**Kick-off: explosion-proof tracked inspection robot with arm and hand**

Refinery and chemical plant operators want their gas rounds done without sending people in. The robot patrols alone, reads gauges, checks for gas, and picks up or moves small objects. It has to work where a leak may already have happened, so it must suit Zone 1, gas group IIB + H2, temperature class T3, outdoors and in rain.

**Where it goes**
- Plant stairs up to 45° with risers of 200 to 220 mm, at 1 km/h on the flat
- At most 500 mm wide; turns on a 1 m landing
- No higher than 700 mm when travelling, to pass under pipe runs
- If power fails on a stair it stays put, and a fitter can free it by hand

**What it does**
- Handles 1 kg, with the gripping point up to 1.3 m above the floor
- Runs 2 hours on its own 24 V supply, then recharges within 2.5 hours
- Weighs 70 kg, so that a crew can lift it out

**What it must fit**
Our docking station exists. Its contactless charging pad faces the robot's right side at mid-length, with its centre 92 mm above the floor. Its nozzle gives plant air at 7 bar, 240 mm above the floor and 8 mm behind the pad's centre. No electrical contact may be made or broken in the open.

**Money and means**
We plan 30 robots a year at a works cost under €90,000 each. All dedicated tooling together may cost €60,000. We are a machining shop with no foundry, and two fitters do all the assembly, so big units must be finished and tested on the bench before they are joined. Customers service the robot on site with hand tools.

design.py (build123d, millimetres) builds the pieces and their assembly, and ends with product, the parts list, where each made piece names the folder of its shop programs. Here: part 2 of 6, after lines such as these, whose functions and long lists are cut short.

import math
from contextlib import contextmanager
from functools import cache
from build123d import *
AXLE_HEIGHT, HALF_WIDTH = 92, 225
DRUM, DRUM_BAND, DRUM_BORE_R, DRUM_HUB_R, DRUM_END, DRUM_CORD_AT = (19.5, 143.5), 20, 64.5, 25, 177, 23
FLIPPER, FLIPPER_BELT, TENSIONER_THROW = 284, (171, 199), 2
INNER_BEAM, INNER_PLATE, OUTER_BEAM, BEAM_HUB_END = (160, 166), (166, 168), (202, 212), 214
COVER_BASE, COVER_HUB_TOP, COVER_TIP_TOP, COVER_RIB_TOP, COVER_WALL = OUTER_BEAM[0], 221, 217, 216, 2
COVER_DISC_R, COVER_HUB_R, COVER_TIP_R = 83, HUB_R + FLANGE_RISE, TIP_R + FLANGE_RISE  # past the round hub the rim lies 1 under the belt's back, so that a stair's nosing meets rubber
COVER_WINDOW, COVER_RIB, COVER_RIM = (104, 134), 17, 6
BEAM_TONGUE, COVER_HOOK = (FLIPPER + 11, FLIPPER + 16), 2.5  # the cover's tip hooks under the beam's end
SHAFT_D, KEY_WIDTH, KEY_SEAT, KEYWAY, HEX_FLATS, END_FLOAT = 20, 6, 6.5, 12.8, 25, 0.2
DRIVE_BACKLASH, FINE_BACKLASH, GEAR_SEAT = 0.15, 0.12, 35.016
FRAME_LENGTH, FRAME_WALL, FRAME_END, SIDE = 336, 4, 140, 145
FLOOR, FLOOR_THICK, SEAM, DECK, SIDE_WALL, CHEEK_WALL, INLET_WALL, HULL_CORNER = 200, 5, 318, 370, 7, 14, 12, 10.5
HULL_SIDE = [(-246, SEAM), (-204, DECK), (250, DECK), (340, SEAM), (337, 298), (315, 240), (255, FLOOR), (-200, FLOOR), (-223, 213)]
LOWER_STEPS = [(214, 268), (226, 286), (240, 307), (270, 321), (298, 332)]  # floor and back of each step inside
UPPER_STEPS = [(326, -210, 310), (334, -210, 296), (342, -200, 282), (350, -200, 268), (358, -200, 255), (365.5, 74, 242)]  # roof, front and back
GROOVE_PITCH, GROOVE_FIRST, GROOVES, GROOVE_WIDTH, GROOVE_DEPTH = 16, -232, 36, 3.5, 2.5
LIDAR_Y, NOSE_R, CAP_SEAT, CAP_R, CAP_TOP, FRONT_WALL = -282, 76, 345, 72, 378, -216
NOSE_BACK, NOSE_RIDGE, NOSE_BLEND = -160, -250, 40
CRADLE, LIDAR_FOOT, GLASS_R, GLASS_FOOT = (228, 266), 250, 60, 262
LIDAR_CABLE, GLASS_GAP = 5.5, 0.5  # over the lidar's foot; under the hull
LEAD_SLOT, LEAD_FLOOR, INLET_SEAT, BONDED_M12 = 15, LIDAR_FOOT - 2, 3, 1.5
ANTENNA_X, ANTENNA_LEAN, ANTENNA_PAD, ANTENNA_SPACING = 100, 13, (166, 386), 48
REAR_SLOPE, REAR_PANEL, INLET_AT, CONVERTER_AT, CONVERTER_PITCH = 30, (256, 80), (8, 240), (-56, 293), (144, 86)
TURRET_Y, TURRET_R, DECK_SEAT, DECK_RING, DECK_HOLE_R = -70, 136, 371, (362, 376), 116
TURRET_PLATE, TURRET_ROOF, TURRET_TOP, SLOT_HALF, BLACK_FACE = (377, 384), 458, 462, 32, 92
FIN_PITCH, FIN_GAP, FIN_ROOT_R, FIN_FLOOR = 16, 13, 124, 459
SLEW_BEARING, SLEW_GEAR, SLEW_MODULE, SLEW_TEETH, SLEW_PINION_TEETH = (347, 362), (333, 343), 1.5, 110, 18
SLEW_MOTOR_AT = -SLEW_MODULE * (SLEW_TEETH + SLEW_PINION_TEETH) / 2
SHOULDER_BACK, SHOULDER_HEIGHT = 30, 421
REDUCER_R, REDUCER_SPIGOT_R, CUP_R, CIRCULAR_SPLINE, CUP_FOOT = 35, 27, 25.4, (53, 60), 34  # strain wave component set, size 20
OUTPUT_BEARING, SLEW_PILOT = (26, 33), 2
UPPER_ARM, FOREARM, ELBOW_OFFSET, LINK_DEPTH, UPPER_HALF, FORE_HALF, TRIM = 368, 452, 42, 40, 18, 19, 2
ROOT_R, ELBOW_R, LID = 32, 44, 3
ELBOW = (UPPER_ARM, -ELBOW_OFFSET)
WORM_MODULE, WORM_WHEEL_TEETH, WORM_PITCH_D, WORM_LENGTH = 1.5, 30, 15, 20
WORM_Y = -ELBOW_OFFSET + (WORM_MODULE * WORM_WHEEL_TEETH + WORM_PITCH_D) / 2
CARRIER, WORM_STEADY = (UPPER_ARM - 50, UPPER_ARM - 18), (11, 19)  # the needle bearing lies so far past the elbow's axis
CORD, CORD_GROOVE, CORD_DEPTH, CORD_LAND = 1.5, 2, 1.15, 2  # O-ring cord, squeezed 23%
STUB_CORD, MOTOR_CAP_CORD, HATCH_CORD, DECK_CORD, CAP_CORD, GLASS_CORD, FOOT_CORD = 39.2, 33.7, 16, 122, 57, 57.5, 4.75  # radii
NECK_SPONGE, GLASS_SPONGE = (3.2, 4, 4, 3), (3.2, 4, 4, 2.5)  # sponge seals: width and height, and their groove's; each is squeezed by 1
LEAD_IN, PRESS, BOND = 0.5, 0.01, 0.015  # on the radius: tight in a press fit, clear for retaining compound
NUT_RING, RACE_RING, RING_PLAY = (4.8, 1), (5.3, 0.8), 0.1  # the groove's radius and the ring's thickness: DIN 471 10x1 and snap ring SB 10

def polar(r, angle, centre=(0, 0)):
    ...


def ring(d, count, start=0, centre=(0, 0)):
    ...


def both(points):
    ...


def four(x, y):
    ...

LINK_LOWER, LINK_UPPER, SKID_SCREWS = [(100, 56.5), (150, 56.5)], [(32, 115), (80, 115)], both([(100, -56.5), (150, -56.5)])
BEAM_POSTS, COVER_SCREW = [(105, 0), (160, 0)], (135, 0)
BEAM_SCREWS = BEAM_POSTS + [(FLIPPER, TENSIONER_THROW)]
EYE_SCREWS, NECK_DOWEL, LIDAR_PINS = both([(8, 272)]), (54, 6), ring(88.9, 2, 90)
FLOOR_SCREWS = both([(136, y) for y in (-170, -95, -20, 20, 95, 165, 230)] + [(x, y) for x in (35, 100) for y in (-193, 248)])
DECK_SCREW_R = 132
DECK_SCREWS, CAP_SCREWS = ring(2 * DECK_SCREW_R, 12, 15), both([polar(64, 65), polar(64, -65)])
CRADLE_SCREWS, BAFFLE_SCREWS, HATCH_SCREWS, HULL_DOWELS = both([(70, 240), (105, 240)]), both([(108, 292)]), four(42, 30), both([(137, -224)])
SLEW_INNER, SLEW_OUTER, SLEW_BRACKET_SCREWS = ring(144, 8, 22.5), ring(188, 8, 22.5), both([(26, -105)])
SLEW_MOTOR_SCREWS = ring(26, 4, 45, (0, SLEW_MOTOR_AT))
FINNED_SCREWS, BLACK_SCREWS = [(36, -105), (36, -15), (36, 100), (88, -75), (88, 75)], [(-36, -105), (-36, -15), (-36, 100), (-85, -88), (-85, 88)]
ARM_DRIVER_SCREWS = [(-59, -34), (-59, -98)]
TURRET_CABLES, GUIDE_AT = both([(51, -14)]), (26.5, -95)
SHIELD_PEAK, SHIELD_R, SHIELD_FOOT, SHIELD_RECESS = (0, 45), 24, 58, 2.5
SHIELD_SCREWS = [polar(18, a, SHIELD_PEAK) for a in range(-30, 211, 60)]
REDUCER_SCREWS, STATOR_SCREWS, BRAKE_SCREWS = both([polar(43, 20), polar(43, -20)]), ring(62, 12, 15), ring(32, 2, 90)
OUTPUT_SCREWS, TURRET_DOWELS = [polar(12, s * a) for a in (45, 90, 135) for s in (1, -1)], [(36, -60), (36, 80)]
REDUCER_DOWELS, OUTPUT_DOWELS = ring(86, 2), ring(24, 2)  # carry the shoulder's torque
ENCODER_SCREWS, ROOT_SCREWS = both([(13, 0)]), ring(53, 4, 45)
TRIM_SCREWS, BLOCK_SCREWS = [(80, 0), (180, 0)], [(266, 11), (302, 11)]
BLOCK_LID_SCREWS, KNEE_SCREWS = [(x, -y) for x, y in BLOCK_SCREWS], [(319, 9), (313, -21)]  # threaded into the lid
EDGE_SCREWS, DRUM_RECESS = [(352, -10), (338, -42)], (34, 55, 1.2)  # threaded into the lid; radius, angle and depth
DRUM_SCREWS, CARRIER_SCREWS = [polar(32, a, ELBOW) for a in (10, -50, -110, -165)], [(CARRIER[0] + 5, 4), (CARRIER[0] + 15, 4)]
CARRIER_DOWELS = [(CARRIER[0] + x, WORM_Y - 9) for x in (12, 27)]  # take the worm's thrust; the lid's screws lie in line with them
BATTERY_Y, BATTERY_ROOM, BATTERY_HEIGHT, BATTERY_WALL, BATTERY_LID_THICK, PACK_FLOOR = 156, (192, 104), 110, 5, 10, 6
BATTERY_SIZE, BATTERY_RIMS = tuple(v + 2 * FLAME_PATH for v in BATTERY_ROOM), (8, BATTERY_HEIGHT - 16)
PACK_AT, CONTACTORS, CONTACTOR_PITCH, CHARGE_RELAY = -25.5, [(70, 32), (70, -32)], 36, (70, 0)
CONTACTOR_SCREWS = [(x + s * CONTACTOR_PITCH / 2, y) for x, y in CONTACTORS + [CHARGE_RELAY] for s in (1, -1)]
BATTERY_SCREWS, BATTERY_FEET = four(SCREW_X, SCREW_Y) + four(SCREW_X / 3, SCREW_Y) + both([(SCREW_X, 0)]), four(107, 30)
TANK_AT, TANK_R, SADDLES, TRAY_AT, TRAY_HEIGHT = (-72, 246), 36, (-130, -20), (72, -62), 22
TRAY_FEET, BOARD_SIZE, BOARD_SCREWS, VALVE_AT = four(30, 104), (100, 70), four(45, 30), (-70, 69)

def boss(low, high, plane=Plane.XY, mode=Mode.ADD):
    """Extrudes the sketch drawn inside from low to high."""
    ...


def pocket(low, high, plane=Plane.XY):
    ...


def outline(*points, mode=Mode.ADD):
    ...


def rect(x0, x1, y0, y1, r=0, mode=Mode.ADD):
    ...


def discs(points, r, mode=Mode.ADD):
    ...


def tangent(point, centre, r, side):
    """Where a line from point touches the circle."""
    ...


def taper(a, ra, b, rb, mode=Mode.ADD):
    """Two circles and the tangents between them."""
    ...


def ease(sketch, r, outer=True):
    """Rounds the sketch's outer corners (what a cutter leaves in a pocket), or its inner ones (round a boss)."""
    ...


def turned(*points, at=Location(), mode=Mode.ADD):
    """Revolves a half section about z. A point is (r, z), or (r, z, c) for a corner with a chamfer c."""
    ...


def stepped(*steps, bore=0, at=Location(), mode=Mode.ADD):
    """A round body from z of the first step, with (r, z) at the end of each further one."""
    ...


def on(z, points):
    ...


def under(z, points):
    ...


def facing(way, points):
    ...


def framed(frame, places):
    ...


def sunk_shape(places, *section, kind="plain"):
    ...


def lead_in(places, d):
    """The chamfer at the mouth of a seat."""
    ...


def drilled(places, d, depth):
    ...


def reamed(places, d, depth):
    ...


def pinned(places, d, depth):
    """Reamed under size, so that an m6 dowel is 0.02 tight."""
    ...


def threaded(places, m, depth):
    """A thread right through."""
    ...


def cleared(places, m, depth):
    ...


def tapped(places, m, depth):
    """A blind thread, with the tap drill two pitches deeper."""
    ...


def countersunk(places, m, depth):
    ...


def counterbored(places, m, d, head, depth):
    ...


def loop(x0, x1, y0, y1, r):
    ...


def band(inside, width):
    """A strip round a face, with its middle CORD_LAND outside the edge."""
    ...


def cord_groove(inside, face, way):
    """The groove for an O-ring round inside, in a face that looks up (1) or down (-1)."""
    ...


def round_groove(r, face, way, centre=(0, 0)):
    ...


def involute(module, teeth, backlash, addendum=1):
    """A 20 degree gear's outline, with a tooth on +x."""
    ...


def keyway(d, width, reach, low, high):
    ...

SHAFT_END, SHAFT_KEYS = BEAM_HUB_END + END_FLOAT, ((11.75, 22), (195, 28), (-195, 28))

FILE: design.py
def make_inner_plate():
    with BuildPart() as plate:
        with boss(*INNER_PLATE):
            taper((0, 0), COVER_HUB_R, (FLIPPER, 0), COVER_TIP_R)
            Circle(26, mode=Mode.SUBTRACT)  # keeps the bush in
        cleared(on(INNER_PLATE[1], BEAM_SCREWS), 6, 2)
    return plate.part


def make_outer_beam():
    with BuildPart() as beam:
        with boss(*OUTER_BEAM) as shape:
            Circle(22)
            taper((0, 0), 13, (FLIPPER, 0), 11)
            ease(shape, 12, outer=False)
        stepped(DRUM_END, (11.7, DRUM_END + 1), (15, DRUM_END + 6.5), (16, BEAM_HUB_END))
        with boss(OUTER_BEAM[0] + COVER_HOOK, OUTER_BEAM[1]):
            taper((FLIPPER, 0), 11, (BEAM_TONGUE[1] - 8, 0), 8)
        with pocket(OUTER_BEAM[0] + 4, OUTER_BEAM[1]):
            for low, high in ((32, 92), (174, 268)):
                rect(low, high, -6.5, 6.5, 6.4)
        reamed(on(BEAM_HUB_END, [(0, 0)]), SHAFT_D, 40)
        keyway(SHAFT_D, KEY_WIDTH, KEYWAY, DRUM_END, BEAM_HUB_END)
        countersunk(on(OUTER_BEAM[1], BEAM_SCREWS), 6, 16)
        threaded(on(OUTER_BEAM[1], [COVER_SCREW]), 4, OUTER_BEAM[1] - OUTER_BEAM[0])
    return beam.part


def cover_body(wall):
    """The flipper cover's cone, tip disc and rib, or with wall the room under them."""
    plate = COVER_BASE + 3
    with BuildPart(mode=Mode.PRIVATE) as body:
        turned((0, COVER_BASE), (COVER_DISC_R - wall, COVER_BASE), (COVER_DISC_R - wall, plate - wall / 2), (56 - wall / 2, COVER_HUB_TOP - wall), (0, COVER_HUB_TOP - wall))
        turned((0, COVER_BASE), (123 - 2 * wall, COVER_BASE), (123 - 2 * wall, plate), (103 - wall / 2, COVER_TIP_TOP - 4 - wall), (88, COVER_TIP_TOP - wall), (0, COVER_TIP_TOP - wall), at=Pos(FLIPPER, 0))
        with boss(0, FLIPPER, Plane.YZ):
            outline((wall - 24, COVER_BASE), (24 - wall, COVER_BASE), (COVER_RIB - wall, COVER_RIB_TOP - wall), (wall - COVER_RIB, COVER_RIB_TOP - wall))
        if not wall:
            with boss(COVER_BASE, plate):
                rect(-100, 400, -120, 120)
        with boss(COVER_BASE, HALF_WIDTH, mode=Mode.INTERSECT):
            taper((0, 0), COVER_HUB_R - wall, (FLIPPER, 0), COVER_TIP_R - wall)
            Circle(COVER_DISC_R - wall)
    return body.part


def make_flipper_cover():
    with BuildPart() as cover:
        add(cover_body(0))
        add(cover_body(COVER_WALL), mode=Mode.SUBTRACT)
        with pocket(COVER_BASE, COVER_TIP_TOP):  # two windows, by which dirt leaves the tip wheel
            discs([(FLIPPER, 0)], COVER_WINDOW[1])
            discs([(FLIPPER, 0)], COVER_WINDOW[0], Mode.SUBTRACT)
            taper((0, 0), COVER_HUB_R - COVER_RIM, (FLIPPER, 0), COVER_TIP_R - COVER_RIM, Mode.INTERSECT)
            rect(0, FLIPPER, -COVER_RIB - 1, COVER_RIB + 1, mode=Mode.SUBTRACT)
        stepped(OUTER_BEAM[1], (7, COVER_RIB_TOP - 1), at=Pos(*COVER_SCREW))
        with boss(OUTER_BEAM[1], COVER_TIP_TOP - 1):  # rests on the beam
            rect(FLIPPER - 13, FLIPPER - 10, -9, 9)
        with boss(COVER_BASE, COVER_RIB_TOP - 0.5):  # two webs carry the rib past the windows to the hook
            rect(COVER_SCREW[0], BEAM_TONGUE[1] + 3, -COVER_RIB, COVER_RIB)
            rect(COVER_SCREW[0], BEAM_TONGUE[1] + 0.5, COVER_WALL - COVER_RIB, COVER_RIB - COVER_WALL, mode=Mode.SUBTRACT)
        with boss(COVER_BASE, COVER_BASE + COVER_HOOK - 0.2):
            rect(BEAM_TONGUE[0] + 1, BEAM_TONGUE[1] + 1, -COVER_RIB, COVER_RIB)
        stepped(BEAM_HUB_END, (15.5, COVER_HUB_TOP - 1))
        with pocket(COVER_TIP_TOP - 0.7, COVER_TIP_TOP):
            discs([(FLIPPER, 0)], 73)
            discs([(FLIPPER, 0)], 71.5, Mode.SUBTRACT)
            rect(FLIPPER - 62, FLIPPER + 62, -0.75, 0.75)
            for s in (1, -1):
                with Locations((FLIPPER, s * 80)), GridLocations(8, 0, 3, 1):
                    Rectangle(11, 1.5, rotation=s * 50)
        with pocket(COVER_HUB_TOP - 0.7, COVER_HUB_TOP):
            with GridLocations(0, 18, 1, 6):
                Rectangle(120, 1.5)
            Circle(52, mode=Mode.INTERSECT)
            Circle(18, mode=Mode.SUBTRACT)
        drilled(on(COVER_HUB_TOP, [(0, 0)]), 24.6, 8)
        with pocket(BEAM_HUB_END, SHAFT_END + 0.4):  # clears the shaft's end while the hook slides in
            taper((0, 0), 10.5, (-8, 0), 10.5)
        countersunk(on(COVER_RIB_TOP, [COVER_SCREW]), 4, 5)
    return cover.part


def make_hub_cap():
    with BuildPart() as cap:
        turned((0, SHAFT_END), (12, SHAFT_END, 0.4), (12, COVER_HUB_TOP), (15, COVER_HUB_TOP), (15, HALF_WIDTH, 1), (0, HALF_WIDTH))
        countersunk(on(HALF_WIDTH, [(0, 0)]), 8, 11)
    return cap.part


# ---- Hull
PAD = Pos(0, *ANTENNA_PAD) * Rot(-ANTENNA_LEAN, 0, 0)
ANTENNAS = four(ANTENNA_X, ANTENNA_SPACING / 2)
REAR = Pos(0, 295, 344) * Rot(-REAR_SLOPE, 0, 0) * Pos(0, 0, 1)  # the raised panel on the rear slope
FRONT = Plane.XZ.offset(-FRONT_WALL).location
INLET_STUD, INLET_VALVE_END, PURGE_AT = 20, 34, 27  # from the hull's outside
VALVE = Plane((-SIDE, *INLET_AT), (0, 0, 1), (1, 0, 0)).location  # z into the hull, x up
PURGE_PORT = Plane((9, 0, PURGE_AT), z_dir=(1, 0, 0)).location
BUTTONS, RELIEF_AT = ((104, -6), (68, -6)), (-95, -6)
INLET = Plane((-SIDE, *INLET_AT), z_dir=(-1, 0, 0)).location
CONVERTER = Plane((SIDE - SIDE_WALL, *CONVERTER_AT), (0, 1, 0), (-1, 0, 0)).location  # cooled by the ribbed left wall
EARTH_POINT, DECK_EYES = Plane((SIDE, 128, 265), z_dir=(1, 0, 0)).location, both([(136, -190), (134, 246)])  # for a bonding strap, and for lashing eyes
CONVERTER_SCREWS = four(CONVERTER_PITCH[0] / 2, CONVERTER_PITCH[1] / 2)
NOSE_PASSAGES = [Pos(x, -238, 336) * Rot(72, 0, 0) for x in (10, -10)]
FLOOR_CORD, NECK_CORD = loop(-127.5, 127.5, -184.5, 239.5, 16), loop(-11.2, 11.2, -59.5, 59.5, 2)


def nose():
    """A round front and tangents to the cheeks; each shoulder is a steep and a flat face, blended along a crease."""
    touch = tangent((SIDE, HULL_SIDE[0][0] - 0.5), (0, LIDAR_Y), NOSE_R, -1)
    with BuildPart(mode=Mode.PRIVATE) as nose:
        with boss(SEAM, DECK):
            discs([(0, LIDAR_Y)], NOSE_R)
            outline(*[(s * x, y) for s in (1, -1) for x, y in [touch, (SIDE, HULL_SIDE[0][0] - 0.5), (SIDE, NOSE_BACK)][::s]])
        for s in (1, -1):
            foot, top = (Vector(s * SIDE, *p) for p in HULL_SIDE[:2])
            crease = Plane(top, z_dir=Vector(s * touch[0], touch[1], CAP_SEAT + 3) - top)
            a, b = (Vector(*tuple(crease.to_local_coords(p))[:2]).normalized() * 600 for p in (foot, Vector(0, NOSE_RIDGE, DECK)))
            with boss(-300, 400, crease, Mode.INTERSECT) as shoulder:
                outline(*[tuple(p)[:2] for p in (a, Vector(), b, a + b)])
                fillet(shoulder.vertices().sort_by_distance((0, 0, 0))[0], NOSE_BLEND)
    return nose.part


def antenna_pad(side):
    """The faceted rise under two antennas."""
    x, top = side * ANTENNA_X, [tuple((PAD * Pos(0, dy)).position)[1:] for dy in (40, -40)]
    with BuildPart(mode=Mode.PRIVATE) as pad:
        with boss(x - 40, x + 40, Plane.YZ):
            outline((80, DECK - 1), (232, DECK - 1), *top)
        with boss(-232, 0, Plane.XZ, Mode.INTERSECT):
            outline((x - 40, DECK - 1), (x + 40, DECK - 1), (x + 12, DECK + 27), (x - 12, DECK + 27))
    return pad.part


def hull_block(*corners):
    with BuildPart(mode=Mode.PRIVATE) as block:
        with boss(-SIDE, SIDE, Plane.YZ):
            outline(*corners)
    return block.part


def hull_ribs():
    for s in (1, -1):
        with pocket(*sorted((s * SIDE, s * (SIDE - GROOVE_DEPTH))), Plane.YZ):
            with Locations((GROOVE_FIRST + (GROOVES - 1) * GROOVE_PITCH / 2, (FLOOR + DECK) / 2)), GridLocations(GROOVE_PITCH, 0, GROOVES, 1):
                Rectangle(GROOVE_WIDTH, DECK - FLOOR + 2)


# The hull is two shells, milled from the solid and TIG-welded at the seam, in place of one casting. The seats of floor, deck ring, lidar cap and hatch and their
# threads are cut after welding; the glass's groove is cut before, and its sponge takes up what the weld pulls
def make_lower_hull():
    with BuildPart() as hull:
        add(hull_block(HULL_SIDE[0], *HULL_SIDE[3:]))
        with pocket(FLOOR, SEAM):  # between the cheeks, for the cradle
            rect(CHEEK_WALL - SIDE, SIDE - CHEEK_WALL, LIDAR_Y, FRONT_WALL, HULL_CORNER)
        with pocket(FLOOR, SEAM):
            rect(-126, 126, -183, 238, 16)
        for low, back in LOWER_STEPS:
            with pocket(low, SEAM) as room:
                rect(SIDE_WALL - SIDE, SIDE - SIDE_WALL, FRONT_WALL + 6, back)
                if low <= INLET_AT[1]:
                    outline(*[(x - SIDE, INLET_AT[0] + y) for x, y in ((0, -46), (INLET_WALL, -16), (INLET_WALL, 16), (0, 46))], mode=Mode.SUBTRACT)
                ease(room, HULL_CORNER)
        hull_ribs()
        for s in (1, -1):
            tapped(facing((s, 0, 0), [(s * SIDE, y, AXLE_HEIGHT + z) for y, z in both(LINK_UPPER)]), 4, 11)
        tapped(under(FLOOR, FLOOR_SCREWS), 5, 9)
        cleared(framed(FRONT, on(0, CRADLE_SCREWS)), 5, 7)
        threaded(framed(FRONT, on(0, BAFFLE_SCREWS)), 3, 7)
        drilled(framed(FRONT, on(0, [(0, LIDAR_FOOT + LIDAR_CABLE)])), 10, 7)  # the lidar's cable and purge hose
        drilled([INLET], 22, INLET_SEAT)  # an unbroken seat for its sealing washer, under the ribs' grooves
        threaded([INLET * Pos(0, 0, -INLET_SEAT)], 12, INLET_WALL - INLET_SEAT)
        threaded([EARTH_POINT], 4, SIDE_WALL)
        cleared(framed(CONVERTER, under(-SIDE_WALL, CONVERTER_SCREWS[:2])), 4, SIDE_WALL)
        pinned(on(SEAM, HULL_DOWELS), 5, 8)
    return hull.part


def make_upper_hull():
    with BuildPart() as hull:
        add([hull_block((NOSE_BACK, SEAM), (NOSE_BACK, DECK), *HULL_SIDE[2:4]), nose(), antenna_pad(1), antenna_pad(-1)])
        stepped(DECK - 2, (TURRET_R + 5, DECK_SEAT), at=Pos(0, TURRET_Y))
        with boss(-3, 0, Plane(REAR)):
            RectangleRounded(*REAR_PANEL, 10)
        for high, front, back in UPPER_STEPS:
            with pocket(SEAM, high):
                rect(SIDE_WALL - SIDE, SIDE - SIDE_WALL, front, back, HULL_CORNER)
        stepped(SEAM, (DECK_HOLE_R, DECK_SEAT), at=Pos(0, TURRET_Y), mode=Mode.SUBTRACT)
        stepped(SEAM, (53, CAP_SEAT), (CAP_R + 0.5, DECK + 5), at=Pos(0, LIDAR_Y), mode=Mode.SUBTRACT)
        stepped(SEAM, (GLASS_CORD + GLASS_SPONGE[2] / 2, SEAM + GLASS_SPONGE[3]), bore=GLASS_CORD - GLASS_SPONGE[2] / 2, at=Pos(0, LIDAR_Y), mode=Mode.SUBTRACT)
        hull_ribs()
        tapped(framed(Pos(0, TURRET_Y), on(DECK_SEAT, DECK_SCREWS)), 4, 9)
        tapped(framed(Pos(0, LIDAR_Y), on(CAP_SEAT, CAP_SCREWS)), 3, 7)
        tapped(on(DECK, DECK_EYES), 4, 6)
        drilled(NOSE_PASSAGES, 12, 36)  # for the cameras' cable and the purge air's way back
        threaded(framed(PAD, on(0, ANTENNAS)), 12, 30)
        threaded(framed(REAR, on(0, BUTTONS[:1])), 22, 18)  # M22 x 1.5 and M16 x 1.5 entries
        threaded(framed(REAR, on(0, BUTTONS[1:])), 16, 18)
        threaded(framed(REAR, on(0, [RELIEF_AT])), 12, 18)
        tapped(framed(REAR, on(0, HATCH_SCREWS)), 3, 6)
        drilled(framed(REAR, on(0, [(0, 0)])), 24, 18)
        cleared(framed(CONVERTER, under(-SIDE_WALL, CONVERTER_SCREWS[2:])), 4, SIDE_WALL)
        drilled(under(SEAM, HULL_DOWELS), 5.1, 6)
    return hull.part


def make_hatch():
    """Covers the port for the leak tester on the rear slope."""
    with BuildPart() as hatch:
        with boss(0, 3):
            RectangleRounded(98, 74, 6)
        round_groove(HATCH_CORD, 0, -1)
        cleared(on(3, HATCH_SCREWS), 3, 3)
    return hatch.part


FLOOR_MOUNTS = [(x, y + BATTERY_Y) for x, y in BATTERY_FEET] + [(TANK_AT[0] + s * 44, y) for y in SADDLES for s in (1, -1)]
TRAY_MOUNTS = [(x + TRAY_AT[0], y + TRAY_AT[1]) for x, y in TRAY_FEET]
VALVE_MOUNTS = [(VALVE_AT[0] + s * 38, VALVE_AT[1]) for s in (1, -1)]
BREATHER_AT, NECK_PLUG_SCREWS = (0, -120), both([(19, 0)])


def make_hull_floor():
    low = FLOOR - FLOOR_THICK
    with BuildPart() as floor:
        with boss(low, FLOOR):
            rect(-143, 143, -200, 255, 8)
            RectangleRounded(18, 86, 5, mode=Mode.SUBTRACT)
        cord_groove(FLOOR_CORD, FLOOR, 1)
        for foot in FLOOR_MOUNTS[:4]:
            round_groove(FOOT_CORD, FLOOR, 1, foot)
        with pocket(low, low + NECK_SPONGE[3]):  # the hull's weight alone shuts this seal
            band(NECK_CORD, NECK_SPONGE[2])
        countersunk(under(low, FLOOR_SCREWS + FLOOR_MOUNTS[:4]), 5, FLOOR_THICK)
        threaded(on(FLOOR, NECK_PLUG_SCREWS), 3, FLOOR_THICK)
        threaded(on(FLOOR, FLOOR_MOUNTS[4:] + TRAY_MOUNTS + both(VALVE_MOUNTS)), 4, FLOOR_THICK)
        sunk_shape(under(low, [(s * NECK_DOWEL[1], s * NECK_DOWEL[0]) for s in (1, -1)]), (4.05, 0), (2.55, -1.5), (2.55, -FLOOR_THICK))  # for the guide pins
        threaded(on(FLOOR, [BREATHER_AT]), 8, FLOOR_THICK)
    return floor.part


def make_cradle():
    """The nose's lower jaw, drawn about the lidar's axis."""
    low, high = CRADLE
    back, foot = FRONT_WALL - LIDAR_Y, NOSE_R + 1
    top = foot - (high - LIDAR_FOOT) * math.tan(math.radians(30))
    with BuildPart() as cradle:
        with boss(low, LIDAR_FOOT) as bar:
            Circle(foot)
            rect(-foot, foot, 0, back)
            rect(-119, 119, back - 16, back + 20)
            ease(bar, 34, outer=False)
        chamfer(cradle.edges().group_by(Axis.Z)[0], 6)
        turned((0, LIDAR_FOOT), (foot, LIDAR_FOOT), (top, high), (0, high))
        with boss(-back, 0, Plane.XZ):
            outline((-foot, LIDAR_FOOT), (foot, LIDAR_FOOT), (top, high), (-top, high))
        with pocket(low, high):
            rect(-130, 130, back, back + 30)
        stepped(LIDAR_FOOT, (52.5, GLASS_FOOT), (GLASS_R + 0.3, high), mode=Mode.SUBTRACT)
        with pocket(low, LIDAR_FOOT - 6):
            Circle(58)
        drilled(on(LIDAR_FOOT, [(0, 0)]), 6.6, 6)  # 1/4-20 tripod screw of the lidar
        pinned(on(LIDAR_FOOT, LIDAR_PINS), 4, 6)
        tapped(facing((0, 1, 0), [(x, back, z) for x, z in CRADLE_SCREWS]), 5, 12)
        with pocket(LEAD_FLOOR, high):  # open upward, because the lidar's cable leaves its base sideways
            rect(-LEAD_SLOT / 2, LEAD_SLOT / 2, 49, back + 10, 5.2)
    return cradle.part


def make_lead_block():
    """Is slipped over the lidar's cable, goes down with it into the cradle's slot, and is glued there."""
    back = FRONT_WALL - LIDAR_Y
    with BuildPart() as block:
        with boss(LEAD_FLOOR, CRADLE[1]):
            rect(0.15 - LEAD_SLOT / 2, LEAD_SLOT / 2 - 0.15, 54.3, back)
        stepped(GLASS_FOOT, (GLASS_R + 0.3, CRADLE[1]), mode=Mode.SUBTRACT)
        drilled(facing((0, 1, 0), [(0, back, LIDAR_FOOT + LIDAR_CABLE)]), 10, 15)
    return block.part


def make_lidar_baffle():
    """Matt black, so that the hull's front wall throws no echo."""
    with BuildPart() as baffle:
        with boss(0, 2):
            rect(-119, 119, CRADLE[1] + 0.5, SEAM - 4.5, 2)  # clear of the weld's bead
        cleared(on(2, BAFFLE_SCREWS), 3, 2)
    return baffle.part


CAP_EYE_LEAN = 62
CAP_EYE = [Rot(0, 0, turn) * Pos(64, 0, CAP_SEAT + 20) * Rot(0, CAP_EYE_LEAN, 0) for turn in (0, 180)]
EYE_PLATE, EYE_PLATE_SCREWS = 2, [(x, s * 11) for x in (-3, 7) for s in (1, -1)]
CAP_SLOTS = [10 * k for k in range(-5, 6)]


def make_lidar_cap():
    with BuildPart() as cap:
        turned((44, CAP_SEAT), (CAP_R, CAP_SEAT), (CAP_R, CAP_SEAT + 17), (CAP_R - 18, CAP_TOP), (19, CAP_TOP), (19, CAP_TOP - 2), (9, CAP_TOP - 2), (9, CAP_TOP - 6), (44, CAP_TOP - 6))
        with pocket(CAP_SEAT + 4, CAP_TOP):  # cooling fins
            for x in CAP_SLOTS:
                root = max(math.sqrt(max(52**2 - x**2, 0)), 27)
                for s in (1, -1):
                    with Locations((x, s * (root + 26.5))):
                        SlotOverall(60, 7, rotation=90)
        for eye in CAP_EYE:
            with pocket(0, 12, Plane(eye)):
                Rectangle(60, 60)
        sunk_shape(CAP_EYE, (7, 0), (7, -10), (2.5, -10), (2.5, -30))
        tapped([p for eye in CAP_EYE for p in framed(eye, on(0, EYE_PLATE_SCREWS))], 3, 5)
        drilled(on(CAP_TOP, CAP_SCREWS), 6.5, CAP_TOP - CAP_SEAT - 4)
        cleared(under(CAP_SEAT, CAP_SCREWS), 3, 4)
        round_groove(CAP_CORD, CAP_SEAT, -1)
    return cap.part


def make_eye_plate():
    """Keeps a side camera in against the hull's pressure."""
    with BuildPart() as plate:
        with boss(0, EYE_PLATE) as shape:
            outline(*[(x, s * y) for s in (1, -1) for x, y in [(12, 14), (2, 20), (-8, 14)][::s]])
            fillet(shape.vertices(), 3)
            Circle(5, mode=Mode.SUBTRACT)
        countersunk(on(EYE_PLATE, EYE_PLATE_SCREWS), 3, EYE_PLATE)
    return plate.part


def make_air_inlet():
    """The station's air nozzle seats in its cone."""
    seat = BONDED_M12 - INLET_SEAT
    with BuildPart() as inlet:
        turned((3, -INLET_STUD), (6, -INLET_STUD, 0.8), (6, seat - 2.5), (4.8, seat - 2.5), (4.8, seat), (10, seat), (10, 0.5), (22, 0.5, 0.5), (22, 32), (27, 32, 0.5), (27, 50, 1), (21, 50), (9, 42), (9, 26), (3, 26))
        drilled(on(50, ring(48, 4, 45)), 3.3, 5)  # for a pin spanner
    return inlet.part


# ---- Inside the hull
def make_battery_case():
    """Flameproof case for all that stays live: cells, contactors and interlock board."""
    (l, w), (room_l, room_w), h = BATTERY_SIZE, BATTERY_ROOM, BATTERY_HEIGHT
    with BuildPart() as case:
        with boss(0, h):
            RectangleRounded(l, w, 8)
        with pocket(*BATTERY_RIMS):
            Rectangle(l + 2, w + 2)
            Rectangle(room_l + 2 * BATTERY_WALL, room_w + 2 * BATTERY_WALL, mode=Mode.SUBTRACT)
        with pocket(BATTERY_RIMS[0], h):
            RectangleRounded(room_l, room_w, 10.5)
        with pocket(PACK_FLOOR, h):  # locates the pack
            rect(-room_l / 2, PACK_AT + 70.5, -room_w / 2, room_w / 2, 10.5)
        tapped(on(h, BATTERY_SCREWS), 5, 12)
        threaded(under(0, BATTERY_FEET), 5, BATTERY_RIMS[0])
    return case.part


BOARD_SHIFT, SWITCH_SHIFT, LID_GLANDS = -42, -66, [(20, -32), (20, 0), (20, 32), (38, -16), (38, 16)]
TERMINAL_SCREWS, BARRIER_SCREWS = [(-22, 34), (-22, -34)], [(76, 42), (76, -42)]


def make_battery_lid():
    top = BATTERY_LID_THICK
    with BuildPart() as lid:
        with boss(0, top):
            RectangleRounded(*BATTERY_SIZE, 8)
        cleared(on(top, BATTERY_SCREWS), 5, top)
        threaded(on(top, LID_GLANDS), 12, top)
        tapped(framed(Pos(BOARD_SHIFT, 0), under(0, BOARD_SCREWS)) + under(0, CONTACTOR_SCREWS), 3, 5)
        tapped(framed(Pos(SWITCH_SHIFT, 0), on(top, four(12, 24))) + on(top, TERMINAL_SCREWS + BARRIER_SCREWS), 3, 5)
    return lid.part


def make_tank_saddle():
    """A ring that is bonded on the tank and comes out with it."""
    height = TANK_AT[1] - FLOOR
    with BuildPart() as saddle:
        with boss(-8, 8, Plane.XZ):
            discs([(0, height)], TANK_R + 3)
            rect(-30, 30, 0, height - 20)
            rect(-50, 50, 0, 5)
            discs([(0, height)], TANK_R + 0.1, Mode.SUBTRACT)
        cleared(on(5, both([(44, 0)])), 4, 5)
    return saddle.part


TRAY_WIDTH, TRAY_SPAN, TRAY_FOOT, TRAY_THICK, CLINCH_HOLE = 96, 188, 20, 2, 4.2
COMPUTER_SCREWS, RADIO_SCREWS = both([(41, -42)]), both([(41, 52)])


def make_tray():
    t, a = TRAY_THICK, TRAY_SPAN / 2
    with BuildPart() as tray:
        with boss(-TRAY_WIDTH / 2, TRAY_WIDTH / 2, Plane.YZ) as section:
            half = [(a + TRAY_FOOT, 0), (a + TRAY_FOOT, t), (a, t), (a, TRAY_HEIGHT)]
            inner = [(a - t, TRAY_HEIGHT - t), (a - t, 0)]
            outline(*half, *[(-y, z) for y, z in half[::-1]], *[(-y, z) for y, z in inner[::-1]], *inner)
            for r, corners in ((t, (half[2], inner[0])), (2 * t, (half[3], inner[1]))):
                fillet([v for v in section.vertices() if any(math.dist((abs(v.X), v.Y), c) < 0.01 for c in corners)], r)
        cleared(on(t, TRAY_FEET), 4, t)
        drilled(on(TRAY_HEIGHT, COMPUTER_SCREWS + RADIO_SCREWS), CLINCH_HOLE, t)  # for self-clinching nuts
    return tray.part


def make_interlock_board():
    """Times the purge, watches the pressure switches and the stop button, and holds the contactors in."""
    with BuildPart() as board:
        with boss(0, 1.6):
            Rectangle(*BOARD_SIZE)
            discs(BOARD_SCREWS, 1.6, Mode.SUBTRACT)
    return board.part


ENCODER_SIZE = (33, 24)


def make_encoder_board():
    with BuildPart() as board:
        with boss(0, 1.6):
            Rectangle(*ENCODER_SIZE)
            discs(ENCODER_SCREWS, 1.35, Mode.SUBTRACT)
    return board.part


# ---- Turret
def make_deck_ring():
    low, high = DECK_RING
    with BuildPart() as deck:
        turned((82, low), (100.03, low), (100.03, low - SLEW_PILOT, LEAD_IN), (DECK_HOLE_R - 0.05, low - SLEW_PILOT, 0.6), (DECK_HOLE_R - 0.05, DECK_SEAT), (TURRET_R + 4, DECK_SEAT), (TURRET_R + 4, high, 2), (87, high, 0.5), (87, high - 6), (82, high - 6))
        round_groove(DECK_CORD, DECK_SEAT, -1)
        countersunk(on(high, DECK_SCREWS), 4, 5)
        drilled(under(low - SLEW_PILOT, SLEW_BRACKET_SCREWS), 12.05, SLEW_PILOT)  # pilots for the bracket's posts, as the recess is for the slewing ring
        tapped(under(low, SLEW_OUTER + SLEW_BRACKET_SCREWS), 4, 9)
    return deck.part


def make_slew_hub():
    with BuildPart() as hub:
        turned((64, SLEW_BEARING[1] - 3), (65.98, SLEW_BEARING[1] - 3, 0.4), (65.98, SLEW_BEARING[1]), (80, SLEW_BEARING[1], 0.8), (80, TURRET_PLATE[0], 0.5), (64, TURRET_PLATE[0], 0.5))
        cleared(on(TURRET_PLATE[0], SLEW_INNER), 5, 15)
    return hub.part


def make_slew_gear():
    with BuildPart() as gear:
        with boss(*SLEW_GEAR):
            add(involute(SLEW_MODULE, SLEW_TEETH, FINE_BACKLASH))
        turned((0, SLEW_GEAR[1]), (78, SLEW_GEAR[1]), (78, SLEW_BEARING[0]), (65.98, SLEW_BEARING[0]), (65.98, SLEW_BEARING[0] + 3, 0.4), (0, SLEW_BEARING[0] + 3))
        drilled(on(SLEW_BEARING[1], [(0, 0)]), 128, 40)
        cleared(on(SLEW_BEARING[0], SLEW_INNER), 5, 16)
    return gear.part


def make_slew_pinion():
    with BuildPart() as pinion:
        with boss(*SLEW_GEAR):
            add(involute(SLEW_MODULE, SLEW_PINION_TEETH, FINE_BACKLASH))
        reamed(on(SLEW_GEAR[1], [(0, 0)]), 8, SLEW_GEAR[1] - SLEW_GEAR[0])
        keyway(8, 2, 5, *SLEW_GEAR)
    return pinion.part


SLEW_MOTOR_FACE = SLEW_GEAR[0] - 7


def make_slew_bracket():
    with BuildPart() as bracket:
        with boss(SLEW_MOTOR_FACE, SLEW_MOTOR_FACE + 5):
            rect(-33, 33, -112, -78, 6)
            discs([(0, SLEW_MOTOR_AT)], 8, Mode.SUBTRACT)
        with boss(SLEW_MOTOR_FACE, DECK_RING[0]):
            discs(SLEW_BRACKET_SCREWS, 6)
        countersunk(on(SLEW_MOTOR_FACE + 5, SLEW_MOTOR_SCREWS), 3, 5)
        counterbored(under(SLEW_MOTOR_FACE, SLEW_BRACKET_SCREWS), 4, 7.6, 13, 40)
    return bracket.part


PLATE_RECESS = (63, 3)
RECESS_SCREWS = [p for p in FINNED_SCREWS + BLACK_SCREWS if math.hypot(*p) < PLATE_RECESS[0]]
RIM_PLATE_SCREWS = [p for p in FINNED_SCREWS + BLACK_SCREWS if p not in RECESS_SCREWS]

def make_turret_plate():
    low, high = TURRET_PLATE
    with BuildPart() as plate:
        with boss(low, high):
            Circle(TURRET_R + 1)
            taper((0, -DECK_SCREW_R), 5, (0, -TURRET_R - 9), 5, Mode.SUBTRACT)  # turned over each deck screw, to lift the turret out
        with pocket(low, low + PLATE_RECESS[1]):
            Circle(PLATE_RECESS[0])
        drilled(on(high, TURRET_CABLES), 18, 7)
        threaded(on(high, SLEW_INNER), 5, 7)
        threaded(on(high, [GUIDE_AT]), 6, 7)
        threaded(on(high, ARM_DRIVER_SCREWS), 3, 7)
        countersunk(under(low, RIM_PLATE_SCREWS), 4, 7)
        countersunk(under(low + PLATE_RECESS[1], RECESS_SCREWS), 4, 7 - PLATE_RECESS[1])
        reamed(on(high, both(TURRET_DOWELS)), 4.03, 7)
    return plate.part


SHOULDER_LEFT = Plane((0, SHOULDER_BACK, SHOULDER_HEIGHT), (0, 1, 0), (1, 0, 0)).location  # z along the shoulder's axis
SHOULDER_RIGHT = Plane((0, SHOULDER_BACK, SHOULDER_HEIGHT), (0, -1, 0), (-1, 0, 0)).location
TOP_FINS = [SLOT_HALF + 3 + FIN_GAP / 2 + k * FIN_PITCH for k in range(5)]
SIDE_FINS = [(k - 4.5) * FIN_PITCH for k in range(10)]


def make_finned_housing():
    """Left half of the turret, with the shoulder drive inside."""
    low = TURRET_PLATE[1]
    with BuildPart() as housing:
        turned((0, low), (TURRET_R, low), (TURRET_R, TURRET_TOP, 7), (0, TURRET_TOP))
        with boss(low, TURRET_TOP, mode=Mode.INTERSECT):
            rect(SLOT_HALF, 150, -150, 150)
        with pocket(low, TURRET_TOP):
            for x in TOP_FINS[:4]:
                for s in (1, -1):
                    with Locations((x, s * (math.sqrt((FIN_ROOT_R + FIN_GAP / 2) ** 2 - x * x) + 30 - FIN_GAP / 2))):
                        SlotOverall(60, FIN_GAP, rotation=90)
            for y in SIDE_FINS:
                with Locations((math.sqrt((FIN_ROOT_R + FIN_GAP / 2) ** 2 - y * y) + 30 - FIN_GAP / 2, y)):
                    SlotOverall(60, FIN_GAP)
        with pocket(FIN_FLOOR, TURRET_TOP):
            for x in TOP_FINS:
                rect(x - FIN_GAP / 2, x + FIN_GAP / 2, -150, 150)
        with pocket(low, FIN_FLOOR - 2.5) as room:
            Circle(FIN_ROOT_R - 3)
            rect(SLOT_HALF + 8, 150, -150, 150, mode=Mode.INTERSECT)
            discs([(x + 3, y * 1.04) for x, y in FINNED_SCREWS[3:]], 9.5, Mode.SUBTRACT)
            ease(room, 10.5)
        wall = SHOULDER_LEFT * Pos(0, 0, SLOT_HALF) * Rot(180, 0, 0)
        drilled([wall], 2 * REDUCER_R, 8)
        lead_in([wall], 2 * REDUCER_R)
        threaded(framed(wall, on(0, REDUCER_SCREWS)), 5, 8)
        pinned(under(low, TURRET_DOWELS), 4, 6)
        pinned(framed(SHOULDER_LEFT, under(SLOT_HALF, REDUCER_DOWELS)), 4, 8)
        tapped(under(low, FINNED_SCREWS), 4, 11)
    return housing.part


SHIELD = Plane((-BLACK_FACE, 0, TURRET_PLATE[1]), (0, -1, 0), (-1, 0, 0)).location
SPEAKER_AT = (-26, 24)
ARM_GLAND = under(TURRET_ROOF - 4, [(-52, -4)])


def make_black_housing():
    """Right half of the turret, with the shoulder's second bearing, its encoder and the arm's drivers."""
    low = TURRET_PLATE[1]
    with BuildPart() as housing:
        with boss(low, TURRET_ROOF) as shape:
            Circle(TURRET_R)
            rect(-BLACK_FACE, -SLOT_HALF, -150, 150, mode=Mode.INTERSECT)
            ease(shape, 5)
        chamfer(housing.edges().group_by(Axis.Z)[-1], 3)
        with pocket(low, TURRET_ROOF - 4) as room:
            outline(*[(x, s * y) for s in (1, -1) for x, y in [(-SLOT_HALF - 8, 125), (-70, 111), (5 - BLACK_FACE, 62)][::s]])
            ease(room, 10.5)
        wall = SHOULDER_RIGHT * Pos(0, 0, SLOT_HALF) * Rot(180, 0, 0)
        sunk_shape([wall], (12 - PRESS / 2, 0), (12 - PRESS / 2, -5), (10.5, -5), (10.5, -8))
        cleared(framed(wall, on(0, [(0, 17), (0, -17)])), 3, 8)
        lead_in([wall], 24)
        tapped(under(low, BLACK_SCREWS), 4, 11)
        pinned(under(low, [(-x, y) for x, y in TURRET_DOWELS]), 4, 6)
        threaded(framed(SHIELD, on(0, SHIELD_SCREWS)), 3, 5)
        drilled(framed(SHIELD, on(0, [SPEAKER_AT])), 16, 5)  # behind a slot of the shield
        threaded(ARM_GLAND, 12, 4)
    return housing.part


def make_shield():
    """Three-cornered guard with sound slots, over the loudspeaker."""
    with BuildPart() as shield:
        with boss(0, 4) as shape:
            outline((-SHIELD_FOOT, 0), (SHIELD_FOOT, 0), *[tangent((s * SHIELD_FOOT, 0), SHIELD_PEAK, SHIELD_R, s) for s in (1, -1)])
            discs([SHIELD_PEAK], SHIELD_R)
            for start in (150, -20):
                add(Face(Wire([Edge.make_three_point_arc(*[polar(r, start + a, (0, 22)) for a in (0, 25, 50)]) for r in (24, 28)]
                              + [Edge.make_line(polar(24, start + a, (0, 22)), polar(28, start + a, (0, 22))) for a in (0, 50)])), mode=Mode.SUBTRACT)
        with pocket(SHIELD_RECESS, 4) as gussets:
            for s in (1, -1):
                outline((s * 30, 4), (s * 52, 4), (s * 30, 37))
            fillet(gussets.vertices(), 2.2)
        cleared(on(4, SHIELD_SCREWS), 3, 4)
    return shield.part


def make_arm_guide():
    """Stands beside the folded arm."""
    with BuildPart() as post:
        turned((0, -6.8), (3, -6.8, 0.6), (3, -1.5), (2.3, -1.5), (2.3, 0), (5, 0, 0.3), (5, 76, 1.5), (3, 76), (3, 106, 0.8), (0, 106))
        drilled(facing((0, 1, 0), [(0, 5, 66)]), 3, 10)  # for a tommy bar
    return post.part


# ---- Shoulder drive, drawn along its axis from the middle plane
STATOR_HOUSING, STATOR_FLANGE, STATOR, BRAKE_END, REDUCER_CORD_AT = (CIRCULAR_SPLINE[1], 86), 66, (62.5, 78.5), 98, 36
ROTOR_WASHER = (7, 13, 0.5)  # radii and thickness; it lies under the brake, and keeps the rotor's bearing in against the wave generator's thrust
ROTOR_BEARING_END = STATOR_HOUSING[1] - ROTOR_WASHER[2] - RING_PLAY
ROTOR_BEARING = ROTOR_BEARING_END - 5  # bearing 688


def make_reducer_housing():
    """Carries the output bearing and the circular spline, and plugs into the finned housing."""
    (low, high), end, pilot = OUTPUT_BEARING, CIRCULAR_SPLINE[0], REDUCER_R - 0.02
    root, groove = REDUCER_R - CORD_DEPTH, (REDUCER_CORD_AT - CORD_GROOVE / 2, REDUCER_CORD_AT + CORD_GROOVE / 2)
    with BuildPart() as housing:
        turned((24, low - 5, 0.4), (28, low - 5, 0.5), (28, low), (49, low, 0.5), (49, SLOT_HALF, 0.5), (pilot, SLOT_HALF), (pilot, groove[0]), (root, groove[0]), (root, groove[1]), (pilot, groove[1]),
               (pilot, SLOT_HALF + 8), (REDUCER_R - 0.5, SLOT_HALF + 10), (REDUCER_R - 0.5, end, 0.4), (REDUCER_SPIGOT_R + 0.01, end, 0.4), (REDUCER_SPIGOT_R + 0.01, CUP_FOOT),
               (21.5, CUP_FOOT), (21.5, high), (23.5 - PRESS, high), (23.5 - PRESS, low, 0.3), (24, low))
        with boss(0, end, mode=Mode.INTERSECT):
            Rectangle(100, 2 * REDUCER_R + 1)
        cleared(under(low, REDUCER_SCREWS), 5, SLOT_HALF - low)
        reamed(under(low, REDUCER_DOWELS), 4.03, SLOT_HALF - low)
        tapped(on(end, STATOR_SCREWS), 3, 8)
    return housing.part


def make_shoulder_hub():
    """From the flexspline to the upper link; the lip seal runs on its collar."""
    face, (low, high) = UPPER_HALF + 2, OUTPUT_BEARING
    with BuildPart() as hub:
        turned((0, face), (19, face, 0.5), (19, low, 0.5), (17.508, low), (17.508, high + 0.5, 0.4), (16, high + 0.5), (16, CUP_FOOT), (7.98, CUP_FOOT), (7.98, CUP_FOOT + 2, 0.4), (0, CUP_FOOT + 2))
        cleared(under(face, OUTPUT_SCREWS), 4, CUP_FOOT - face)
        reamed(under(face, OUTPUT_DOWELS), 5.03, CUP_FOOT - face)
    return hub.part


def make_stator_housing():
    """Centred on the circular spline's spigot."""
    (low, high), recess, floor = STATOR_HOUSING, ROTOR_WASHER[1] + 0.1, ROTOR_BEARING - 1
    with BuildPart() as housing:
        turned((REDUCER_SPIGOT_R + 0.01, low, 0.4), (REDUCER_R - 0.5, low, 0.4), (REDUCER_R - 0.5, STATOR_FLANGE, 0.4), (25, STATOR_FLANGE), (25, high, 0.5), (recess, high), (recess, ROTOR_BEARING_END),
               (7.995, ROTOR_BEARING_END, 0.3), (7.995, ROTOR_BEARING), (6.8, ROTOR_BEARING), (6.8, floor), (22, floor), (22, STATOR[0], 0.4), (REDUCER_SPIGOT_R + 0.01, STATOR[0]))
        cleared(on(STATOR_FLANGE, STATOR_SCREWS), 3, STATOR_FLANGE - low)
        threaded(on(high, BRAKE_SCREWS), 2.5, high - floor)
        drilled(on(high, [(19, 0)]), 4.5, high - floor)  # motor leads
    return housing.part


def make_rotor_shaft():
    with BuildPart() as shaft:
        turned((0, 50), (4 + 2 * PRESS, 50, 0.4), (4 + 2 * PRESS, 61), (5, 61, 0.3), (5, ROTOR_BEARING, 0.2), (4.004, ROTOR_BEARING), (4.004, BRAKE_END, 0.4), (0, BRAKE_END))
    return shaft.part


MOUNT_PORT = Plane((*polar(21, -30), 4), z_dir=(*polar(1, -30), 0)).location


def make_encoder_mount():
    """Holds the shoulder's encoder board off the inside of the black housing. The arm's air hose is pushed into its side, and feeds the hollow shoulder pin."""
    with BuildPart() as mount:
        with boss(0, 8):
            Circle(21)
            Circle(9, mode=Mode.SUBTRACT)
        threaded(on(8, [(0, 17), (0, -17)]), 3, 8)
        threaded(on(8, ENCODER_SCREWS), 2.5, 8)
        drilled([MOUNT_PORT], 4, 13)
    return mount.part


# ---- Upper arm
HALF_DEPTH, UPPER_CORNER = LINK_DEPTH / 2, (UPPER_ARM - 56, LINK_DEPTH / 2)
ARM_CABLE, ARM_WINDOW, BLOCK_HEIGHT = (282, 4), 16, 13  # where the cable's cores go in through trim and lid
BLOCK_ENTRY = Plane((280, HALF_DEPTH, UPPER_HALF + TRIM + BLOCK_HEIGHT / 2), z_dir=(0, 1, 0)).location
WEDGE_SEAT, WEDGE_LEAN, WEDGE_HALF, TRIM_NOTCH = (299, 31.5), 20, 9, (112, 130, 3)
ARM_OUTLET = Plane((*WEDGE_SEAT, 0), z_dir=(*polar(1, WEDGE_LEAN), 0)).location
DRUM_TOUCH = tangent(UPPER_CORNER, ELBOW, ELBOW_R, -1)
BACK_SLOPE, HOSE_AT = math.degrees(math.atan2(DRUM_TOUCH[1] - UPPER_CORNER[1], DRUM_TOUCH[0] - UPPER_CORNER[0])), -6
AIR_OUTLET = Plane((*polar(36, BACK_SLOPE, UPPER_CORNER), HOSE_AT), (*polar(1, BACK_SLOPE), 0), (*polar(1, BACK_SLOPE + 90), 0)).location
ELBOW_SEAT = (16 - PRESS, 0), (16 - PRESS, -7), (14, -7), (14, -11)  # bearing 6804 and its lip seal


def upper_outline(sketch):
    outline((0, -HALF_DEPTH), (205, -HALF_DEPTH), (250, -30), (UPPER_ARM - 30, -30), ELBOW, DRUM_TOUCH, UPPER_CORNER, (0, HALF_DEPTH))
    Circle(ROOT_R)
    discs([ELBOW], ELBOW_R)
    ease(sketch, 8, outer=False)


def drum_recess(low, high):
    r, angle, _ = DRUM_RECESS
    with pocket(low, high):
        with Locations(polar(r, angle, ELBOW)):
            SlotOverall(13, 7, rotation=angle)


def make_upper_link():
    """Milled hollow from the right; the elbow's worm gear lies in its drum. Air sweeps it from the root to the elbow, and the cable leaves by the wedge on its back."""
    floor, top = LID - UPPER_HALF, UPPER_HALF - LID
    with BuildPart() as link:
        with boss(-UPPER_HALF, top) as shape:
            upper_outline(shape)
        with boss(-WEDGE_HALF, WEDGE_HALF) as wedge:
            peak = polar(WEDGE_HALF, WEDGE_LEAN + 90, WEDGE_SEAT)
            rise, slope = peak[1] - HALF_DEPTH, math.tan(math.radians(WEDGE_LEAN))
            outline((peak[0] - rise / slope, HALF_DEPTH), (peak[0] + rise * slope, HALF_DEPTH), peak)
            rect(peak[0] - 70, UPPER_CORNER[0], 0, HALF_DEPTH)
            ease(wedge, 3.2, outer=False)
        stepped(-UPPER_HALF - 2, (22, -UPPER_HALF))
        with pocket(floor, top) as room:
            Circle(21.5)
            outline((34, -17), (205, -17), (244, -26.5), (CARRIER[1] + 4, -26.5), (CARRIER[1] + 4, 4), (CARRIER[0] + 22, 10), (CARRIER[0] - 6, 17), (34, 17))
            discs(TRIM_SCREWS, 4.5, Mode.SUBTRACT)
            for x, y in BLOCK_SCREWS:
                rect(x - 4, x + 4, y - 4, 30, 3.6, Mode.SUBTRACT)
            rect(BLOCK_SCREWS[0][0], BLOCK_SCREWS[1][0], HALF_DEPTH - 6, 30, mode=Mode.SUBTRACT)
            ease(room, 3.2)
        with pocket(top - 8, top):  # the air's way from the root
            rect(12, 44, -4, 4)
        with pocket(-7, top):
            discs([ELBOW], 26)
        with pocket(floor, top):  # for the worm carrier's fork
            rect(CARRIER[1] - 8, UPPER_ARM + WORM_STEADY[1] + 0.4, WORM_Y - 7.4, WORM_Y + 9.6, 3.6)
        with pocket(top - 6, top) as wrap:  # the forearm's cable wraps on the drum here
            discs([ELBOW], ELBOW_R + 5)
            discs([ELBOW], ELBOW_R - 6, Mode.SUBTRACT)
            outline(ELBOW, polar(90, 42, ELBOW), polar(130, 0, ELBOW), polar(130, -90, ELBOW), polar(90, -140, ELBOW), mode=Mode.INTERSECT)
            ease(wrap, 3.2)
        sunk_shape(on(-7, [ELBOW]), *ELBOW_SEAT)
        lead_in(on(-7, [ELBOW]), 32)
        drum_recess(-UPPER_HALF, DRUM_RECESS[2] - UPPER_HALF)
        tapped([ARM_OUTLET], 12, 8)
        drilled([ARM_OUTLET], 7, 60)
        threaded([AIR_OUTLET], 5, 4)
        cleared(on(floor, OUTPUT_SCREWS), 4, 5)
        pinned(on(floor, [(x, -y) for x, y in OUTPUT_DOWELS]), 5, 5)
        pinned(under(-UPPER_HALF, CARRIER_DOWELS), 4, LID)
        tapped(on(top, ROOT_SCREWS + TRIM_SCREWS + BLOCK_SCREWS + DRUM_SCREWS) + under(-UPPER_HALF, TRIM_SCREWS + BLOCK_SCREWS[1:]), 3, 9)
        countersunk(under(-UPPER_HALF, CARRIER_SCREWS), 3, LID)
    return link.part


def make_upper_lid():
    low = UPPER_HALF - LID
    with BuildPart() as lid:
        with boss(low, UPPER_HALF) as shape:
            upper_outline(shape)
            Circle(21.5, mode=Mode.SUBTRACT)
        stepped(7, (19.5, low), at=Pos(*ELBOW))
        sunk_shape(under(7, [ELBOW]), *ELBOW_SEAT)
        lead_in(under(7, [ELBOW]), 32)
        cleared(on(UPPER_HALF, ROOT_SCREWS + TRIM_SCREWS + BLOCK_SCREWS), 3, LID)
        countersunk(on(UPPER_HALF, DRUM_SCREWS + CARRIER_DOWELS), 3, LID)
        drum_recess(UPPER_HALF - DRUM_RECESS[2], UPPER_HALF)
        threaded(on(UPPER_HALF, BLOCK_LID_SCREWS + KNEE_SCREWS + EDGE_SCREWS), 3, LID)
        drilled(on(UPPER_HALF, [ARM_CABLE]), ARM_WINDOW, LID)
    return lid.part


def upper_trim(screws, cable):
    with BuildPart() as trim:
        with boss(0, TRIM) as shape:
            knee = (UPPER_ARM - 66, -HALF_DEPTH)
            outline((63, -HALF_DEPTH), knee, tangent(knee, ELBOW, 24, 1), ELBOW, tangent(UPPER_CORNER, ELBOW, 24, -1), UPPER_CORNER, (63, HALF_DEPTH))
            discs([ELBOW], 24)
            discs([ELBOW], 11, Mode.SUBTRACT)
            rect(*TRIM_NOTCH[:2], -HALF_DEPTH - 5, TRIM_NOTCH[2] - HALF_DEPTH, 2, Mode.SUBTRACT)
        cleared(on(TRIM, TRIM_SCREWS + screws), 3, TRIM)
        if cable:
            drilled(on(TRIM, [ARM_CABLE]), ARM_WINDOW, TRIM)
            countersunk(on(TRIM, EDGE_SCREWS), 3, TRIM)
    return trim.part


def make_right_trim():
    return upper_trim(BLOCK_SCREWS + BLOCK_LID_SCREWS + KNEE_SCREWS, cable=True)


def make_left_trim():
    return upper_trim(BLOCK_SCREWS[1:], cable=False)


def make_shoulder_cheek():
    """Closes the link's root, and runs in the black housing's bearing."""
    with BuildPart() as cheek:
        with boss(UPPER_HALF, UPPER_HALF + 4):
            taper((0, 0), ROOT_R, (42, 0), HALF_DEPTH)
        stepped(UPPER_HALF + 4, (8.9, SLOT_HALF), (7.5, SLOT_HALF + 11))
        countersunk(on(UPPER_HALF + 4, ROOT_SCREWS), 3, 4)
        drilled(under(UPPER_HALF, [(0, 0)]), 12.5, 12)  # the arm's air comes in here, past the encoder's magnet
        drilled(on(SLOT_HALF + 11, ring(9.5, 3)), 2.5, 14)
    return cheek.part


def make_cable_block():
    """A pressurized junction box. The cable comes straight in through a seal and loses its jacket there, so that only its cores turn down into the link."""
    low, high = UPPER_HALF + TRIM, UPPER_HALF + TRIM + BLOCK_HEIGHT
    with BuildPart() as block:
        with boss(low, high):
            rect(258, 310, -HALF_DEPTH, HALF_DEPTH, 3)
        chamfer(block.edges().group_by(Axis.Z)[-1], 1.5)
        with pocket(low, high - 1.5):
            rect(271, 297, -16, 14, 4)
        drilled([BLOCK_ENTRY], 9, 6)
        counterbored(on(high, BLOCK_SCREWS + BLOCK_LID_SCREWS), 3, 6.5, 4, BLOCK_HEIGHT)
    return block.part


# ---- Elbow drive; the worm's pieces are drawn along its axis, from the elbow toward the shoulder
WORM_LEAD = math.pi * WORM_MODULE
WORM_LEAD_ANGLE = math.degrees(math.atan(WORM_MODULE / WORM_PITCH_D))
WORM_SEATS, WORM_END, WORM_MOTOR_SCREWS = (19.5, 31), 48, four(10.2, 10.2)


def make_worm():
    """Case-hardened; its journals are ground, its flanks stay as cut"""
    pitch_r, end = WORM_PITCH_D / 2, WORM_LENGTH / 2
    tip, root, flank = pitch_r + WORM_MODULE, pitch_r - 1.25 * WORM_MODULE, math.tan(math.radians(20))
    gap = lambda r: WORM_LEAD / 4 + 0.06 + (r - pitch_r) * flank
    section = Face(Wire.make_polygon([(r, 0, s * gap(r)) for r, s in ((root, -1), (tip + 0.3, -1), (tip + 0.3, 1), (root, 1))]))
    turn = Solid.sweep(section, Wire([Edge.make_helix(WORM_LEAD, WORM_LEAD, pitch_r)]), is_frenet=True)
    with BuildPart() as worm:
        turned((0, -WORM_STEADY[1]), (3, -WORM_STEADY[1], 0.4), (3, -end), (tip, -end), (tip, end), (5.3, end), (5.3, WORM_SEATS[0]), (4.006, WORM_SEATS[0]), (4.006, WORM_SEATS[1] + 6.5), (3.1, WORM_SEATS[1] + 6.5), (3.1, WORM_SEATS[1] + 8.5), (4, WORM_SEATS[1] + 8.5), (4, WORM_END, 0.7), (0, WORM_END))
        for k in range(-4, 4):
            add(Pos(0, 0, k * WORM_LEAD) * turn, mode=Mode.SUBTRACT, clean=False)
        with pocket(WORM_END - 4, WORM_END):  # takes the gearmotor's tang
            Rectangle(10, 3)
    return worm.part


def make_worm_wheel():
    """Its throat wraps the worm."""
    pitch_r = WORM_MODULE * WORM_WHEEL_TEETH / 2
    twist = math.degrees(12 * math.tan(math.radians(WORM_LEAD_ANGLE)) / pitch_r)
    teeth = Pos(0, 0, -6) * Rot(0, 0, -twist / 2) * involute(WORM_MODULE, WORM_WHEEL_TEETH, FINE_BACKLASH, 1.4)
    with BuildPart() as wheel:
        add(Solid.extrude_linear_with_rotation(teeth, (0, 0, -6), (0, 0, 12), twist))
        Torus(pitch_r + WORM_PITCH_D / 2, WORM_PITCH_D / 2 - WORM_MODULE, mode=Mode.SUBTRACT)
        stepped(-7, (11.8, 7))
        with pocket(-7, 7):  # two DIN 6885 keyways
            Circle(SHAFT_D / 2)
            Rectangle(2 * KEYWAY, KEY_WIDTH)
    return wheel.part


def make_worm_carrier():
    """Drawn in the upper link's frame. Its fork reaches past the wheel and steadies the worm's tip."""
    near, far = (UPPER_ARM + x for x in WORM_STEADY)
    with BuildPart() as carrier:
        with boss(LID - UPPER_HALF, UPPER_HALF - LID) as shape:
            outline((CARRIER[0], WORM_Y - 14), (CARRIER[1] - 3, WORM_Y - 14), (CARRIER[1], WORM_Y - 11), (CARRIER[1], WORM_Y + 14), (CARRIER[0], WORM_Y + 14))
            rect(CARRIER[0], CARRIER[0] + 20, WORM_Y, 9)
            rect(CARRIER[1] - 8, far, WORM_Y - 7, WORM_Y + 8, 3.6)
            ease(shape, 3.2, outer=False)
        with pocket(-20, 40, Plane.XZ):
            rect(CARRIER[1], near, -10.5, 10.5, 3.2)
        reamed(facing((-1, 0, 0), [(near, WORM_Y, 0)]), 10, far - near)
        with pocket(6, UPPER_HALF):  # cable way
            rect(*CARRIER, WORM_Y + 14, 20)
        shoulder = UPPER_ARM - CARRIER[0] - WORM_SEATS[0]
        sunk_shape(facing((-1, 0, 0), [(CARRIER[0], WORM_Y, 0)]), (11, 0), (11, -shoulder), (9.5, -shoulder), (9.5, CARRIER[0] - CARRIER[1] - 4))
        lead_in(facing((-1, 0, 0), [(CARRIER[0], WORM_Y, 0)]), 22)
        tapped(facing((-1, 0, 0), [(CARRIER[0], WORM_Y + y, z) for y, z in WORM_MOTOR_SCREWS]), 2.5, 6)
        tapped(under(LID - UPPER_HALF, CARRIER_SCREWS), 3, 7)
        tapped(on(UPPER_HALF - LID, CARRIER_DOWELS), 3, 4)
        reamed(under(LID - UPPER_HALF, CARRIER_DOWELS), 4.03, 5.8)
    return carrier.part


CHEEK = (FORE_HALF + TRIM, FORE_HALF + TRIM + 5)
ELBOW_FLATS = 14


def make_elbow_shaft():
    end = CHEEK[0] + 3
    with BuildPart() as shaft:
        turned((4, -end), (SHAFT_D / 2, -end, 0.4), (SHAFT_D / 2, end, 0.4), (4, end))
        for low, high in ((CHEEK[0], end), (-end, -CHEEK[0])):
            with pocket(low, high):
                Rectangle(30, 30)
                Rectangle(30, ELBOW_FLATS - 0.04, mode=Mode.SUBTRACT)
        for span in ((KEY_SEAT, SHAFT_D), (-SHAFT_D, -KEY_SEAT)):
            with pocket(*span, Plane.YZ):
                SlotOverall(12, KEY_WIDTH - 2 * PRESS, rotation=90)
    return shaft.part


# ---- Forearm, drawn from the elbow's axis
FORE_LOW, FORE_HIGH, FORE_ROOT = ELBOW_OFFSET - HALF_DEPTH, ELBOW_OFFSET + HALF_DEPTH, 54
FORE_CABLE, FORE_HOSE = facing((-1, 0, 0), [(FORE_ROOT, ELBOW_OFFSET, z) for z in (12, HOSE_AT)])
BARREL_ENTRY, WRIST_ENTRY = 13, 10  # each takes one seal for the cable and the hose
